**To:** Design
**From:** Engineering manager
**Subject:** Kick-off, magnetic needle on a stand

School catalogues want an open demonstration compass: a magnetic needle that turns freely on a stand, with no case or dial. Teachers use it to show north, and to show how magnets and current-carrying wires turn a needle aside.

**Business**
- 10,000 a year.
- It sells at about €11, so works cost must stay under €4.50, tooling included.

**Size and mass**
- The needle is at least 90 mm long, to be seen from the back of a class, and turns between school coils that stand 120 mm apart.
- Overall height is at most 85 mm. At least 50 mm stays free between the foot and the level needle, for wires and hands.
- The foot fits a 50 mm round tray pocket. Teachers steady it by its edge.
- Total mass is at most 30 g, because class sets go by post.

**Behaviour**
- In a horizontal field of 20 µT, one full swing takes 5 s at most, and the needle rests within 3° of magnetic north.
- The stand must not give the needle a heading of its own.
- We sell in Europe and southern Africa. The vertical field there runs from 50 µT downward to 30 µT upward. Anywhere in that range the teacher can level the needle to 2°, without tools and with a push under 5 N. The setting stays put.
- The needle can dip 10° in any direction without touching anything.

**Handling**
- The needle lifts off for storage and goes back about 1,000 times a year, for five years. It must find its place when lowered 1 mm off centre.
- Knocked to a lean of 30°, the stand falls back upright.
- Use is indoors and dry, on ordinary benches.

Materials, processes and suppliers are open. Please show the main alternatives and say which targets still need a test.

## Design

## What a 2 µN m torque allows

The Earth's field is the only return spring. I assume that hardened steel keeps 0.6 T. A blade of 210 mm³ then has a moment of 0.6 × 210×10⁻⁹ / µ₀ = 0.1 A m², and 20 µT gives it at most 2 µN m.

Resting within 3° leaves 2 µN m × sin 3° = 0.105 µN m for friction. The rotor weighs 2.4 g (0.024 N). At a friction coefficient of 0.2, the rubbing radius must stay under 0.105 / (0.2 × 0.024) = 22 µm. That decides the bearing.

The other load cases are small: the rotor's weight, a fingernail on the levelling device, and a knock on the stand.

## Choices that shape the layout

| Choice | Option | Result |
|---|---|---|
| Bearing | Plain 0.8 mm shaft | Rubs at 400 µm radius; fails |
| | Thread from above | Needs a gantry where wires and coils go |
| | **Point under a hard cone** | Rubs at a few µm; lifts straight off |
| Needle | Straight bar, 90 mm | 4.7 s a swing; 12% less magnetism uses up the 5 s |
| | **Rhombus, 100 mm** | 4.2 s; can lose 25%; its ends point |
| Foot | Solid aluminium, 45 × 10 mm | 43 g by itself; fails |
| | Solid, cut to the mass limit | 30 mm across and stable, but 20 g of bar turned for each |
| | **Drawn cup, 45 × 10 mm** | 11 g, made by press strokes |

The cost aim settles the foot: one set of press tools is shared by 10,000 cups a year.

The swing time is 2π√(I / mB) = 2π√(9.0×10⁻⁷ / 2×10⁻⁶) = 4.2 s.

The cap's top is at 75 mm and the blade's upper face at 70 mm. The lowest part of the level rotor is then 58 mm above the washer on the foot.

## A point that always finds its seat

The pin's point has a 0.15 mm radius and a 55° cone. The jewel above it has an 85° cone with a 0.45 mm radius at the bottom. The effective radius is 1 / (1/0.15 − 1/0.45) = 0.225 mm, so the contact patch is ∛(3 × 0.024 N × 0.225 mm / (4 × 145 GPa)) ≈ 3 µm in radius, well under 22 µm. A plain brass cone would be cheaper, but the point would press a pit into it and friction would grow.

The cap's 3.2 mm bore takes the point when it is lowered 1 mm off centre. A 2 mm long funnel narrows to the 2.03 mm jewel seat, which runs on 0.6 mm below the jewel. There the centre of the point's tip can be at most 1.015 − 0.15 = 0.865 mm off axis, inside the cone's 0.95 mm mouth radius. The point therefore meets the cone or its edge, not the flat rim, and slides inward.

The contact lies 3.7 mm above the blade and 3.2 mm above the rotor's centre of mass, so a tipped needle swings back. The cap's mouth meets the pin at 16° of tilt.

## Levelling from Europe to southern Africa

A vertical field of 50 µT pulls one end down with 0.1 × 50×10⁻⁶ / 9.81 = 0.51 g mm. Gravity rights the rotor with 2.4 g × 3.2 mm = 7.7 g mm per radian, so an untrimmed needle would dip 3.8°. It needs an adjustable weight.

A rivet and its leaf spring, 0.128 g together, slide in a slot in the north-seeking arm. The blade's middle lies 0.6 mm toward the plain arm. With the metal missing from the slot, this makes the plain arm 1.99 g mm heavy, and the weight balances that at 15.5 mm from the axis. It needs 11.5 mm for 50 µT downward and 17.9 mm for 30 µT upward. The slot allows 9.8 to 20.2 mm. An error of 2° corresponds to about 2 mm of travel, which a fingernail can manage.

The spring presses with about 2.7 N. Friction above and below the blade gives 2 × 0.25 × 2.7 ≈ 1.3 N to slide. That would push the 0.024 N rotor off its pin, so the teacher holds the blade meanwhile. The rivet's shoulder sets the spring's deflection, so the force doesn't depend on how hard the tail is spread.

## Materials and processes at 10,000 a year

Only the needle and the thin pin are magnetic steel. The pin stands on the axis, where it has little lever to turn the needle. The thin nickel plating can be slightly magnetic too; on the post it is even round the axis.

The north-seeking, slotted arm is painted red and the plain arm white, because the slot and weight alone can't be read from the back of a class. Each arm is masked while the other is sprayed and gets a single coat, so the paint doesn't upset the balance. The model has one finish for each piece and shows the whole blade red.

| Piece | Material | Process | What the process asks |
|---|---|---|---|
| Base | Aluminium 5052-H32, gloss black | Blank, draw, restrike, trim, powder coat | One 1.52 mm wall; 1.58 mm inside corner |
| Post | Brass C360, nickel | Turn both ends of 5 mm bar | Stock diameter; short drilled holes |
| Blade | Tool steel O1, 56 HRC, red and white paint | Pierce and blank annealed strip, harden, then paint each arm | Rounded corners; slot far wider than the 0.38 mm strip |
| Cap | Brass C260, nickel | Turn; spread the tail | Ductile brass; thin tail |
| Balance weight | Brass C260, nickel | Cold head; spread the tail | Small head; hollow tail |
| Leaf spring | Phosphor bronze, nickel | Progressive die | Bend radii over three thicknesses |
| Jewel | Sapphire, 2 × 1.5 mm | Bought | 0.03 mm play for adhesive |
| Pivot pin | Stainless 420, 54 HRC, 0.8 × 22 mm | Bought | 0.85 mm hole for adhesive |
| Washer | Aluminium, 10 × 0.5 mm | Bought | None |
| Screw | Brass, M3 × 8 | Bought | 3.4 mm clearance hole |

## Building the stand and the rotor

1. Put the washer and post on the base. Drive the screw from below with thread lock, because the joint clamps through the coating.
2. Bond the pin into the post, down on the floor of its hole.
3. Put the cap's tail through the blade and spread it.
4. Drop the weight through the slot, add the leaf spring from below, and spread the rivet's tail.
5. Bond the jewel against the cap's ledge, with adhesive fed through the window in the top. It comes after the riveting, so no press load reaches it.
6. Magnetise the rotor lengthwise at 80 kA/m with the slotted arm as north. Set it on the pin and level it.

## Check against the brief

- **Needle at least 90 mm, inside 120 mm:** met; 100 mm long, sweeping a 101.2 mm circle.
- **Height, free space, foot:** met; 75 mm (at most 85), 58 mm (at least 50) and 45 mm (pocket 50). The foot's 10 mm high rim gives fingers an edge to hold.
- **Mass at most 30 g:** met; the metal sums to about 21 g, and I specify 25 g to leave an allowance.
- **Swing at most 5 s:** 4.2 s calculated; to be tested, since it rests on the assumed magnetisation.
- **North within 3°, no heading from the stand:** friction alone gives under 1°; to be tested, including the effect of the pin and the nickel plating.
- **Level to 2°:** the travel covers both ends of the field range by calculation; to be tested with the real moment.
- **Push under 5 N:** met by calculation. With ±0.15 mm on the spring's 0.21 mm deflection, it slides at 0.4 to 2.2 N, far above the 0.0013 N that the weight and spring weigh, so the setting stays put.
- **Dip of 10°:** met; 16°.
- **Seating from 1 mm off centre:** met by geometry; 5,000 placings are to be tested.
- **Return from a 30° lean:** met; the centre of mass is 24 mm up on a 22.5 mm radius, so it tips at about 43°. Past 16° the cap touches the pin and the needle may come off. The buyer must say whether it has to stay on; that would take a cap opened wider all the way up to the jewel, and a larger hole in the blade.
- **Indoors and dry:** met; the blade is the only plain steel, and it is painted.
- **Cost under €4.50:** not costed, so not shown; piece prices, assembly and the tooling's share must be summed before release. The drawn base, headed rivet, stock-diameter post and bonded pin serve it.

Weak spots, still open:
- The pin can't be changed, and a drop can bend or blunt it. Its bare point can also prick. It needs a cover for storage, which isn't in the model yet, and I have to ask the buyer about spare stands.
- The post has no flats, so assembly needs a soft collet.
- The rivet tails are spread after plating, which may crack the nickel there; trial rivets must show whether to mask the tails.
- At its worst limits the leaf spring reaches 340 × 0.36 / 0.21 = 580 MPa, close to what the strip springs back from. A temper that yields above this, or tighter bend limits, must be specified.

design.py (build123d, millimetres) builds the pieces and their assembly, and ends with product, the parts list, where each made piece names the folder of its shop programs. Its other words: bodies: what moves as one, the first standing still; joins: how the copies of a body hold; joints: a tree, each at 0 in the pose drawn; holds_by: the pair that keeps a setting, or hand, or load; lifts_off: kept on by its weight, or free to be pulled out; flexible: thin and springy; stops: copies that meet at the end of a range; order: each copy with the way it comes from, and how far; show: about six seconds of the product at work; set: formed after fitting; yearly: how many are made in a year; spec: the ratings, loads, sizes and flows of such a product; turn: leaves its place by turning; tolerances: datums, sizes and fits that matter, by piece.

FILE: design.py
"""Magnetic needle on a stand: a magnetised blade that turns on a jewel and a hardened pin."""

from math import cos, radians, sin, tan

from build123d import *


HEIGHT = 75

# Base: a drawn cup, open below
BASE_D = 45
BASE_H = 10
BASE_R = 3.1  # leaves one thickness of radius inside
BASE_T = 1.52
BASE_HOLE = 3.4  # M3 clearance

# Washer under the post
WASHER_D = 10
WASHER_T = 0.5
WASHER_HOLE = 3.2

# Screw, ISO 7045 M3 x 8, in brass so that it leaves the needle alone; locked, as it clamps through the coat
SCREW_D = 3
SCREW_PITCH = 0.5
SCREW_L = 8
SCREW_HEAD_D = 5.6
SCREW_HEAD_H = 2.4

# Post
POST_D = 5
POST_L = 46.5
POST_TOP_D = 2.2
POST_CONE_H = 1.7
POST_CHAMFER = 0.2
POST_MOUTH_D = 1.8  # countersink that takes the adhesive
PIN_HOLE = 0.85
TAP_HOLE = 2.5  # M3 x 0.5
TAP_HOLE_DEPTH = 9
TAP_MOUTH_D = 3.2
THREAD_DEPTH = 7.5
DRILL_ANGLE = 118

# Pivot pin: a hardened needle with a lapped point, as sold for vee jewels, bonded into the post
PIN_D = 0.8
PIN_L = 22
PIN_TAPER_L = 12
PIN_NECK_D = 0.6  # where the point begins
POINT_ANGLE = 55
POINT_R = 0.15

# Blade
BLADE_L = 100
BLADE_X = 0.6  # from the pivot to its middle: the plain arm offsets the weight in mid-slot, so the trim works both ways
BLADE_TIP_ANGLE = 10.5
BLADE_T = 0.38  # stock strip
BLADE_TIP_R = 0.7
BLADE_WAIST_R = 20
BLADE_HOLE = 4
SLOT_X = -15
SLOT_L = 12
SLOT_W = 1.8

# The blade is hardened, and saturated lengthwise in a coil once the rotor is built. Its slotted, red arm seeks north
BLADE_HRC = 56
COIL_FIELD = 80  # kA/m, twenty times the steel's coercivity
MOMENT = 0.1  # A m2; the dip is then up to 0.51 g mm in Europe, and the weight trims 0.6 g mm either way

# Cap: a body with two rims, and a tail that is spread under the blade
CAP_D = 4.6
CAP_H = 5
RIM_D = 5.2
RIM_H = 0.6
LOWER_RIM_Z = 2.3
RIM_CHAMFER = 0.15
WINDOW_D = 1.2
LEDGE_T = 0.6
CAP_BORE = 3.2
FUNNEL_H = 2  # leads the point, and the jewel, from the bore into the seat
GUIDE_L = 0.6  # the seat runs on below the jewel, and keeps the point off its rim
CAP_FLANGE_D = 4.6
CAP_FLANGE_T = 0.3

# Vee jewel, bonded against the ledge; its cone runs out to a rim a third as wide as the point's radius, so the point can't lodge there
JEWEL_D = 2
JEWEL_T = 1.5
JEWEL_CHAMFER = 0.15
JEWEL_PLAY = 0.03
VEE_MOUTH_D = 1.9
VEE_ANGLE = 85
VEE_R = 3 * POINT_R

# Balance weight: a shoulder rivet that slides in the slot; its tail clinches the leaf spring to the shoulder
WEIGHT_X = -12.5
WEIGHT_D = 3
WEIGHT_H = 0.7
WEIGHT_EDGE_R = 0.25
SHOULDER_D = 1.6
SHANK_D = 1.2
HOLLOW_D = 0.7
WEIGHT_FLANGE_D = 1.9
WEIGHT_FLANGE_T = 0.2

# Leaf spring under the blade, and half of the sliding mass: it presses with about 2.7 N and slides at about 1.3 N
LEAF_W = 4.5
LEAF_T = 0.15
LEAF_HOLE = 1.3
LEAF_SEAT = 2
LEAF_ARM = 4
LEAF_TOE = 0.7
LEAF_ANGLE = 5  # of each arm, as fitted
LEAF_FREE = 3  # degrees that each arm is bent further than it sits
TOE_ANGLE = 20  # the ends turn away, so that no cut edge scrapes the paint
LEAF_BEND_R = 0.5
LEAF_CORNER_R = 0.5

# The blade's flanks meet here, before its corners are rounded
BLADE_CORNER_X = BLADE_L / 2 - BLADE_TIP_R + BLADE_TIP_R / sin(radians(BLADE_TIP_ANGLE / 2))
BLADE_CORNER_Y = BLADE_CORNER_X * tan(radians(BLADE_TIP_ANGLE / 2))

# The weight's shoulder sets the height of the leaf spring
LEAF_RISE = LEAF_ARM * sin(radians(LEAF_ANGLE)) + (2 * LEAF_BEND_R + LEAF_T) * (1 - cos(radians(LEAF_ANGLE)))
SHOULDER_L = BLADE_T + LEAF_RISE

# From the jewel's face to the bottom of its rounded cone
VEE_DEPTH = VEE_MOUTH_D / 2 / tan(radians(VEE_ANGLE / 2)) + VEE_R - VEE_R / sin(radians(VEE_ANGLE / 2))

# In the cap, from its shoulder
SEAT_D = JEWEL_D + JEWEL_PLAY
LEDGE_Z = CAP_H - LEDGE_T
SEAT_Z = LEDGE_Z - JEWEL_T
THROAT_Z = SEAT_Z - GUIDE_L

# Heights above the bench
POST_Z = BASE_H + WASHER_T
BLADE_Z = HEIGHT - CAP_H  # the blade's upper face
JEWEL_Z = BLADE_Z + SEAT_Z
PIVOT_Z = JEWEL_Z + VEE_DEPTH
PIN_Z = PIVOT_Z - PIN_L
PIN_DEPTH = POST_Z + POST_L - PIN_Z

ON_FLOOR = (Align.CENTER, Align.CENTER, Align.MIN)
HANGING = (Align.CENTER, Align.CENTER, Align.MAX)


def drill_point(d):
    return d / 2 / tan(radians(DRILL_ANGLE / 2))


def rounded_cone(angle, radius, tip_z, foot_d):
    """Half section of a cone whose rounded tip is at tip_z: tip, start of the flank, foot."""
    half = angle / 2
    flank = Vector(0, tip_z - radius) + Vector(radius, 0).rotate(Axis.Z, half)
    apex_z = tip_z - radius + radius / sin(radians(half))
    return (0, tip_z), (flank.X, flank.Y), (foot_d / 2, apex_z - foot_d / 2 / tan(radians(half)))


def make_base():
    with BuildPart() as base:
        Cylinder(BASE_D / 2, BASE_H, align=ON_FLOOR)
        fillet(base.edges().sort_by(Axis.Z)[-1], BASE_R)
        offset(amount=-BASE_T, openings=base.faces().sort_by(Axis.Z)[0])
        Hole(BASE_HOLE / 2)
    return base.part


def make_washer():
    with BuildPart() as washer:
        Cylinder(WASHER_D / 2, WASHER_T, align=ON_FLOOR)
        Hole(WASHER_HOLE / 2)
    return washer.part


def make_screw():
    """The Phillips recess is a plain cross"""
    with BuildPart() as screw:
        Cylinder(SCREW_HEAD_D / 2, SCREW_HEAD_H, align=ON_FLOOR)
        fillet(screw.edges().sort_by(Axis.Z)[-1], SCREW_HEAD_H / 2)
        Cylinder(SCREW_D / 2, SCREW_L, align=HANGING)
        chamfer(screw.edges().sort_by(Axis.Z)[0], 0.7 * SCREW_PITCH)
        with BuildSketch(Plane.XY.offset(SCREW_HEAD_H)):  # cross recess
            Rectangle(SCREW_D, SCREW_D / 4)
            Rectangle(SCREW_D / 4, SCREW_D)
        extrude(amount=-0.6 * SCREW_HEAD_H, mode=Mode.SUBTRACT)
    return screw.part


def make_post():
    with BuildPart() as post:
        Cylinder(POST_D / 2, POST_L - POST_CONE_H, align=ON_FLOOR)
        chamfer(post.edges().sort_by(Axis.Z)[0], POST_CHAMFER)
        with Locations((0, 0, POST_L)):
            Cone(POST_D / 2, POST_TOP_D / 2, POST_CONE_H, align=HANGING)
            CounterSinkHole(PIN_HOLE / 2, POST_MOUTH_D / 2, PIN_DEPTH, 90)
        with Locations((0, 0, POST_L - PIN_DEPTH)):
            Cone(0, PIN_HOLE / 2, drill_point(PIN_HOLE), align=HANGING, mode=Mode.SUBTRACT)
        with Locations(Plane.XY.reverse()):
            CounterSinkHole(SCREW_D / 2, TAP_MOUTH_D / 2, THREAD_DEPTH, 90)
            Hole(TAP_HOLE / 2, TAP_HOLE_DEPTH)
        with Locations((0, 0, TAP_HOLE_DEPTH)):
            Cone(TAP_HOLE / 2, 0, drill_point(TAP_HOLE), align=ON_FLOOR, mode=Mode.SUBTRACT)
    return post.part


def make_pin():
    tip, flank, neck = rounded_cone(POINT_ANGLE, POINT_R, PIN_L, PIN_NECK_D)
    with BuildPart() as pin:
        with BuildSketch(Plane.XZ):
            with BuildLine():
                Polyline(tip, (0, 0), (PIN_D / 2, 0), (PIN_D / 2, PIN_L - PIN_TAPER_L), neck, flank)
                RadiusArc(tip, flank, POINT_R)
            make_face()
        revolve(axis=Axis.Z)
    return pin.part


def make_blade():
    """The origin is on the pivot's axis, in the upper face."""
    with BuildPart() as blade:
        with BuildSketch() as plan:
            with Locations((BLADE_X, 0)):
                Polygon((BLADE_CORNER_X, 0), (0, BLADE_CORNER_Y), (-BLADE_CORNER_X, 0), (0, -BLADE_CORNER_Y), align=None)
            tips, waist = plan.vertices().sort_by(Axis.Y)[1:3], plan.vertices().sort_by(Axis.X)[1:3]
            fillet(tips, BLADE_TIP_R)
            fillet(waist, BLADE_WAIST_R)
            Circle(BLADE_HOLE / 2, mode=Mode.SUBTRACT)
            with Locations((SLOT_X, 0)):
                SlotOverall(SLOT_L, SLOT_W, mode=Mode.SUBTRACT)
        extrude(amount=-BLADE_T)
    return blade.part


def make_cap(tail_d=BLADE_HOLE, tail_l=BLADE_T, spread=True):
    """The origin is in the shoulder that bears on the blade. Spreading swells the tail to fill the blade's hole."""
    with BuildPart() as cap:
        with Locations((0, 0, LOWER_RIM_Z), (0, 0, CAP_H - RIM_H)):
            Cylinder(RIM_D / 2, RIM_H, align=ON_FLOOR)
        chamfer(cap.edges().filter_by(GeomType.CIRCLE), RIM_CHAMFER)
        Cylinder(CAP_D / 2, CAP_H, align=ON_FLOOR)
        Cylinder(tail_d / 2, tail_l, align=HANGING)
        if spread:
            with Locations((0, 0, -tail_l)):
                Cylinder(CAP_FLANGE_D / 2, CAP_FLANGE_T, align=HANGING)
        with BuildSketch(Plane.XZ):  # bore, funnel, jewel seat and ledge
            Polygon((0, -CAP_H), (CAP_BORE / 2, -CAP_H), (CAP_BORE / 2, THROAT_Z - FUNNEL_H), (SEAT_D / 2, THROAT_Z),
                    (SEAT_D / 2, LEDGE_Z), (0, LEDGE_Z), align=None)
        revolve(axis=Axis.Z, mode=Mode.SUBTRACT)
        Hole(WINDOW_D / 2)
    return cap.part


def make_jewel():
    apex, flank, (mouth_r, mouth_z) = rounded_cone(VEE_ANGLE, VEE_R, VEE_DEPTH, JEWEL_D)
    with BuildPart() as jewel:
        Cylinder(JEWEL_D / 2, JEWEL_T, align=ON_FLOOR)
        chamfer(jewel.edges().sort_by(Axis.Z)[-1], JEWEL_CHAMFER)
        with BuildSketch(Plane.XZ):
            with BuildLine():
                Polyline(apex, (0, mouth_z), (mouth_r, mouth_z), flank)
                RadiusArc(apex, flank, VEE_R)
            make_face()
        revolve(axis=Axis.Z, mode=Mode.SUBTRACT)
    return jewel.part


def make_weight(shank_l=LEAF_T, spread=True):
    """The origin is under the head."""
    with BuildPart() as weight:
        Cylinder(WEIGHT_D / 2, WEIGHT_H, align=ON_FLOOR)
        fillet(weight.edges().sort_by(Axis.Z)[-1], WEIGHT_EDGE_R)
        Cylinder(SHOULDER_D / 2, SHOULDER_L, align=HANGING)
        Cylinder(SHANK_D / 2, SHOULDER_L + shank_l, align=HANGING)
        if spread:
            with Locations((0, 0, -SHOULDER_L - shank_l)):
                Cylinder(WEIGHT_FLANGE_D / 2, WEIGHT_FLANGE_T, align=HANGING)
        with Locations((0, 0, -SHOULDER_L - LEAF_T)):
            Cylinder(HOLLOW_D / 2, WEIGHT_D, align=HANGING, mode=Mode.SUBTRACT)
    return weight.part


def make_leaf():
    """As fitted. The origin is in the seat's upper face; the two knees bear on the blade, either side of the slot."""
    with BuildPart() as leaf:
        with BuildSketch(Plane.XZ):
            with BuildLine():
                seat = Line((0, 0), (LEAF_SEAT / 2, 0))
                root = JernArc(seat @ 1, seat % 1, LEAF_BEND_R, LEAF_ANGLE)
                arm = PolarLine(root @ 1, LEAF_ARM, LEAF_ANGLE)
                knee = JernArc(arm @ 1, arm % 1, LEAF_BEND_R + LEAF_T, -TOE_ANGLE)
                PolarLine(knee @ 1, LEAF_TOE, LEAF_ANGLE - TOE_ANGLE)
                offset(amount=LEAF_T, side=Side.RIGHT)
            make_face()
        extrude(amount=LEAF_W / 2, both=True)
        fillet(leaf.faces().sort_by(Axis.X)[-1].edges().sort_by(SortBy.LENGTH)[:2], LEAF_CORNER_R)
        mirror(about=Plane.YZ)
        Hole(LEAF_HOLE / 2)
    return leaf.part


if __name__ == "__main__":
    assembly = Compound(children=[
        Location((0, 0, 0)) * make_base(),  # Base-1
        Location((0, 0, BASE_H)) * make_washer(),  # Washer-1
        Location((0, 0, BASE_H - BASE_T), (180, 0, 0)) * make_screw(),  # Screw, thread lock-1
        Location((0, 0, POST_Z)) * make_post(),  # Post-1
        Location((0, 0, PIN_Z)) * make_pin(),  # Pivot pin-1
        Location((0, 0, BLADE_Z)) * make_blade(),  # Blade-1
        Location((0, 0, BLADE_Z)) * make_cap(),  # Cap-1
        Location((0, 0, JEWEL_Z)) * make_jewel(),  # Jewel-1
        Location((WEIGHT_X, 0, BLADE_Z)) * make_weight(),  # Balance weight-1
        Location((WEIGHT_X, 0, BLADE_Z - SHOULDER_L)) * make_leaf(),  # Leaf spring-1
    ])

UP, DOWN = [0, 0, 1], [0, 0, -1]
TILT = 16  # in any one direction; here the mouth of the cap meets the pin
TRIM = [SLOT_X + side * (SLOT_L - SHOULDER_D) / 2 - WEIGHT_X for side in (-1, 1)]

product = {
    "name": "Magnetic needle on a stand",
    "yearly": 10000,
    "pieces": {
        "Base": {"folder": "base", "material": "aluminium 5052-H32", "finish": "gloss black paint"},  # a powder coat
        "Post": {"folder": "post", "material": "brass C360", "finish": "nickel"},
        "Blade": {"folder": "blade", "material": "tool steel O1", "finish": "#e8201e paint"},  # on the slotted arm; the plain arm is white
        "Cap": {"folder": "cap", "material": "brass C260", "finish": "nickel", "set": True},
        "Balance weight": {"folder": "balance_weight", "material": "brass C260", "finish": "nickel", "set": True},
        "Leaf spring": {"folder": "leaf_spring", "material": "phosphor bronze", "finish": "nickel", "flexible": True},
        "Jewel": {"bought": f"sapphire vee jewel bearing {JEWEL_D} x {JEWEL_T}, {VEE_ANGLE} degree seat, mouth {VEE_MOUTH_D}", "material": "sapphire", "finish": "clear", "grams": 0.015},
        "Pivot pin": {"bought": f"pivot needle {PIN_D} x {PIN_L}, 54 HRC, {POINT_ANGLE} degree point lapped to R{POINT_R}", "material": "stainless steel 420", "finish": "stainless steel", "grams": 0.07},
        "Washer": {"bought": "flat washer 3.2 x 10 x 0.5, aluminium", "material": "aluminium 5052-H32", "finish": "aluminium", "grams": 0.1},
        "Screw, thread lock": {"bought": "ISO7045 M3x8", "material": "brass", "finish": "brass"},
    },
    "bodies": {
        "stand": ["Base-1", "Washer-1", "Screw, thread lock-1", "Post-1", "Pivot pin-1"],
        "needle": ["Blade-1", "Cap-1", "Jewel-1"],
        "weight": ["Balance weight-1", "Leaf spring-1"],
    },
    "joins": [
        ["Pivot pin-1", "Post-1", "glue"],  # retaining compound
        ["Jewel-1", "Cap-1", "glue"],
        ["Cap-1", "Blade-1", "stake"],
        ["Balance weight-1", "Leaf spring-1", "stake"],
    ],
    "joints": [
        # The point only rests in the jewel and turns without end; the Earth's field gives the heading, gravity the level
        {"name": "pivot", "type": "ball", "on": "stand", "moves": "needle", "at": [0, 0, PIVOT_Z - POINT_R], "axis": UP,
         "range": {"tilt": [-TILT, TILT], "lean": [-TILT, TILT], "turn": [-180, 180]}, "lifts_off": True, "holds_by": "load"},
        {"name": "trim", "type": "slide", "on": "needle", "moves": "weight", "at": [WEIGHT_X, 0, BLADE_Z], "axis": [1, 0, 0],
         "range": TRIM, "holds_by": ["Leaf spring-1", "Blade-1"]},
    ],
    "stops": [{"joint": "trim", "at": end, "between": ["Balance weight-1", "Blade-1"]} for end in TRIM],
    "order": [
        {"put": ["Base-1"]},
        {"put": ["Washer-1"], "from": UP, "travel": 5},
        {"put": ["Post-1"], "from": UP, "travel": 10},
        {"put": ["Screw, thread lock-1"], "from": DOWN, "travel": 20},
        {"put": ["Pivot pin-1"], "from": UP, "travel": 10},
        {"group": "rotor", "steps": [
            {"put": ["Cap-1"]},
            {"put": ["Blade-1"], "from": DOWN, "travel": 5},
            {"put": ["Balance weight-1"], "from": UP, "travel": 2},
            {"put": ["Leaf spring-1"], "from": DOWN, "travel": 2},
            {"put": ["Jewel-1"], "from": DOWN, "travel": 8},  # after all riveting; the adhesive goes in through the window
        ]},
        {"put": ["@rotor"], "from": UP, "travel": 10},
    ],
    "show": [
        {"move": {"trim": -7, "pivot.tilt": -6}, "seconds": 0.6},
        {"move": {"trim": 0, "pivot.tilt": 0}, "seconds": 0.6},
        {"move": {"pivot.turn": 120}, "seconds": 1.1},
        {"move": {"pivot.turn": -75}, "seconds": 1.2},
        {"move": {"pivot.turn": 35}, "seconds": 1.1},
        {"move": {"pivot.turn": -12}, "seconds": 1},
        {"move": {"pivot.turn": 0}, "seconds": 0.7},
    ],
    "tolerances": {  # the jewel's seat, and the shoulder that sets the leaf spring
        "Cap": {"features": [{"at": [SEAT_D / 2, 0, SEAT_Z + JEWEL_T / 2], "size": "H8"}]},
        "Balance weight": {"datums": [[(WEIGHT_D + SHOULDER_D) / 4, 0, 0]], "features": [{"at": [(SHOULDER_D + SHANK_D) / 4, 0, -SHOULDER_L], "place": 0.075}]},
    },
    "spec": {"size": [BLADE_L, BASE_D, HEIGHT], "grams": 25},
}
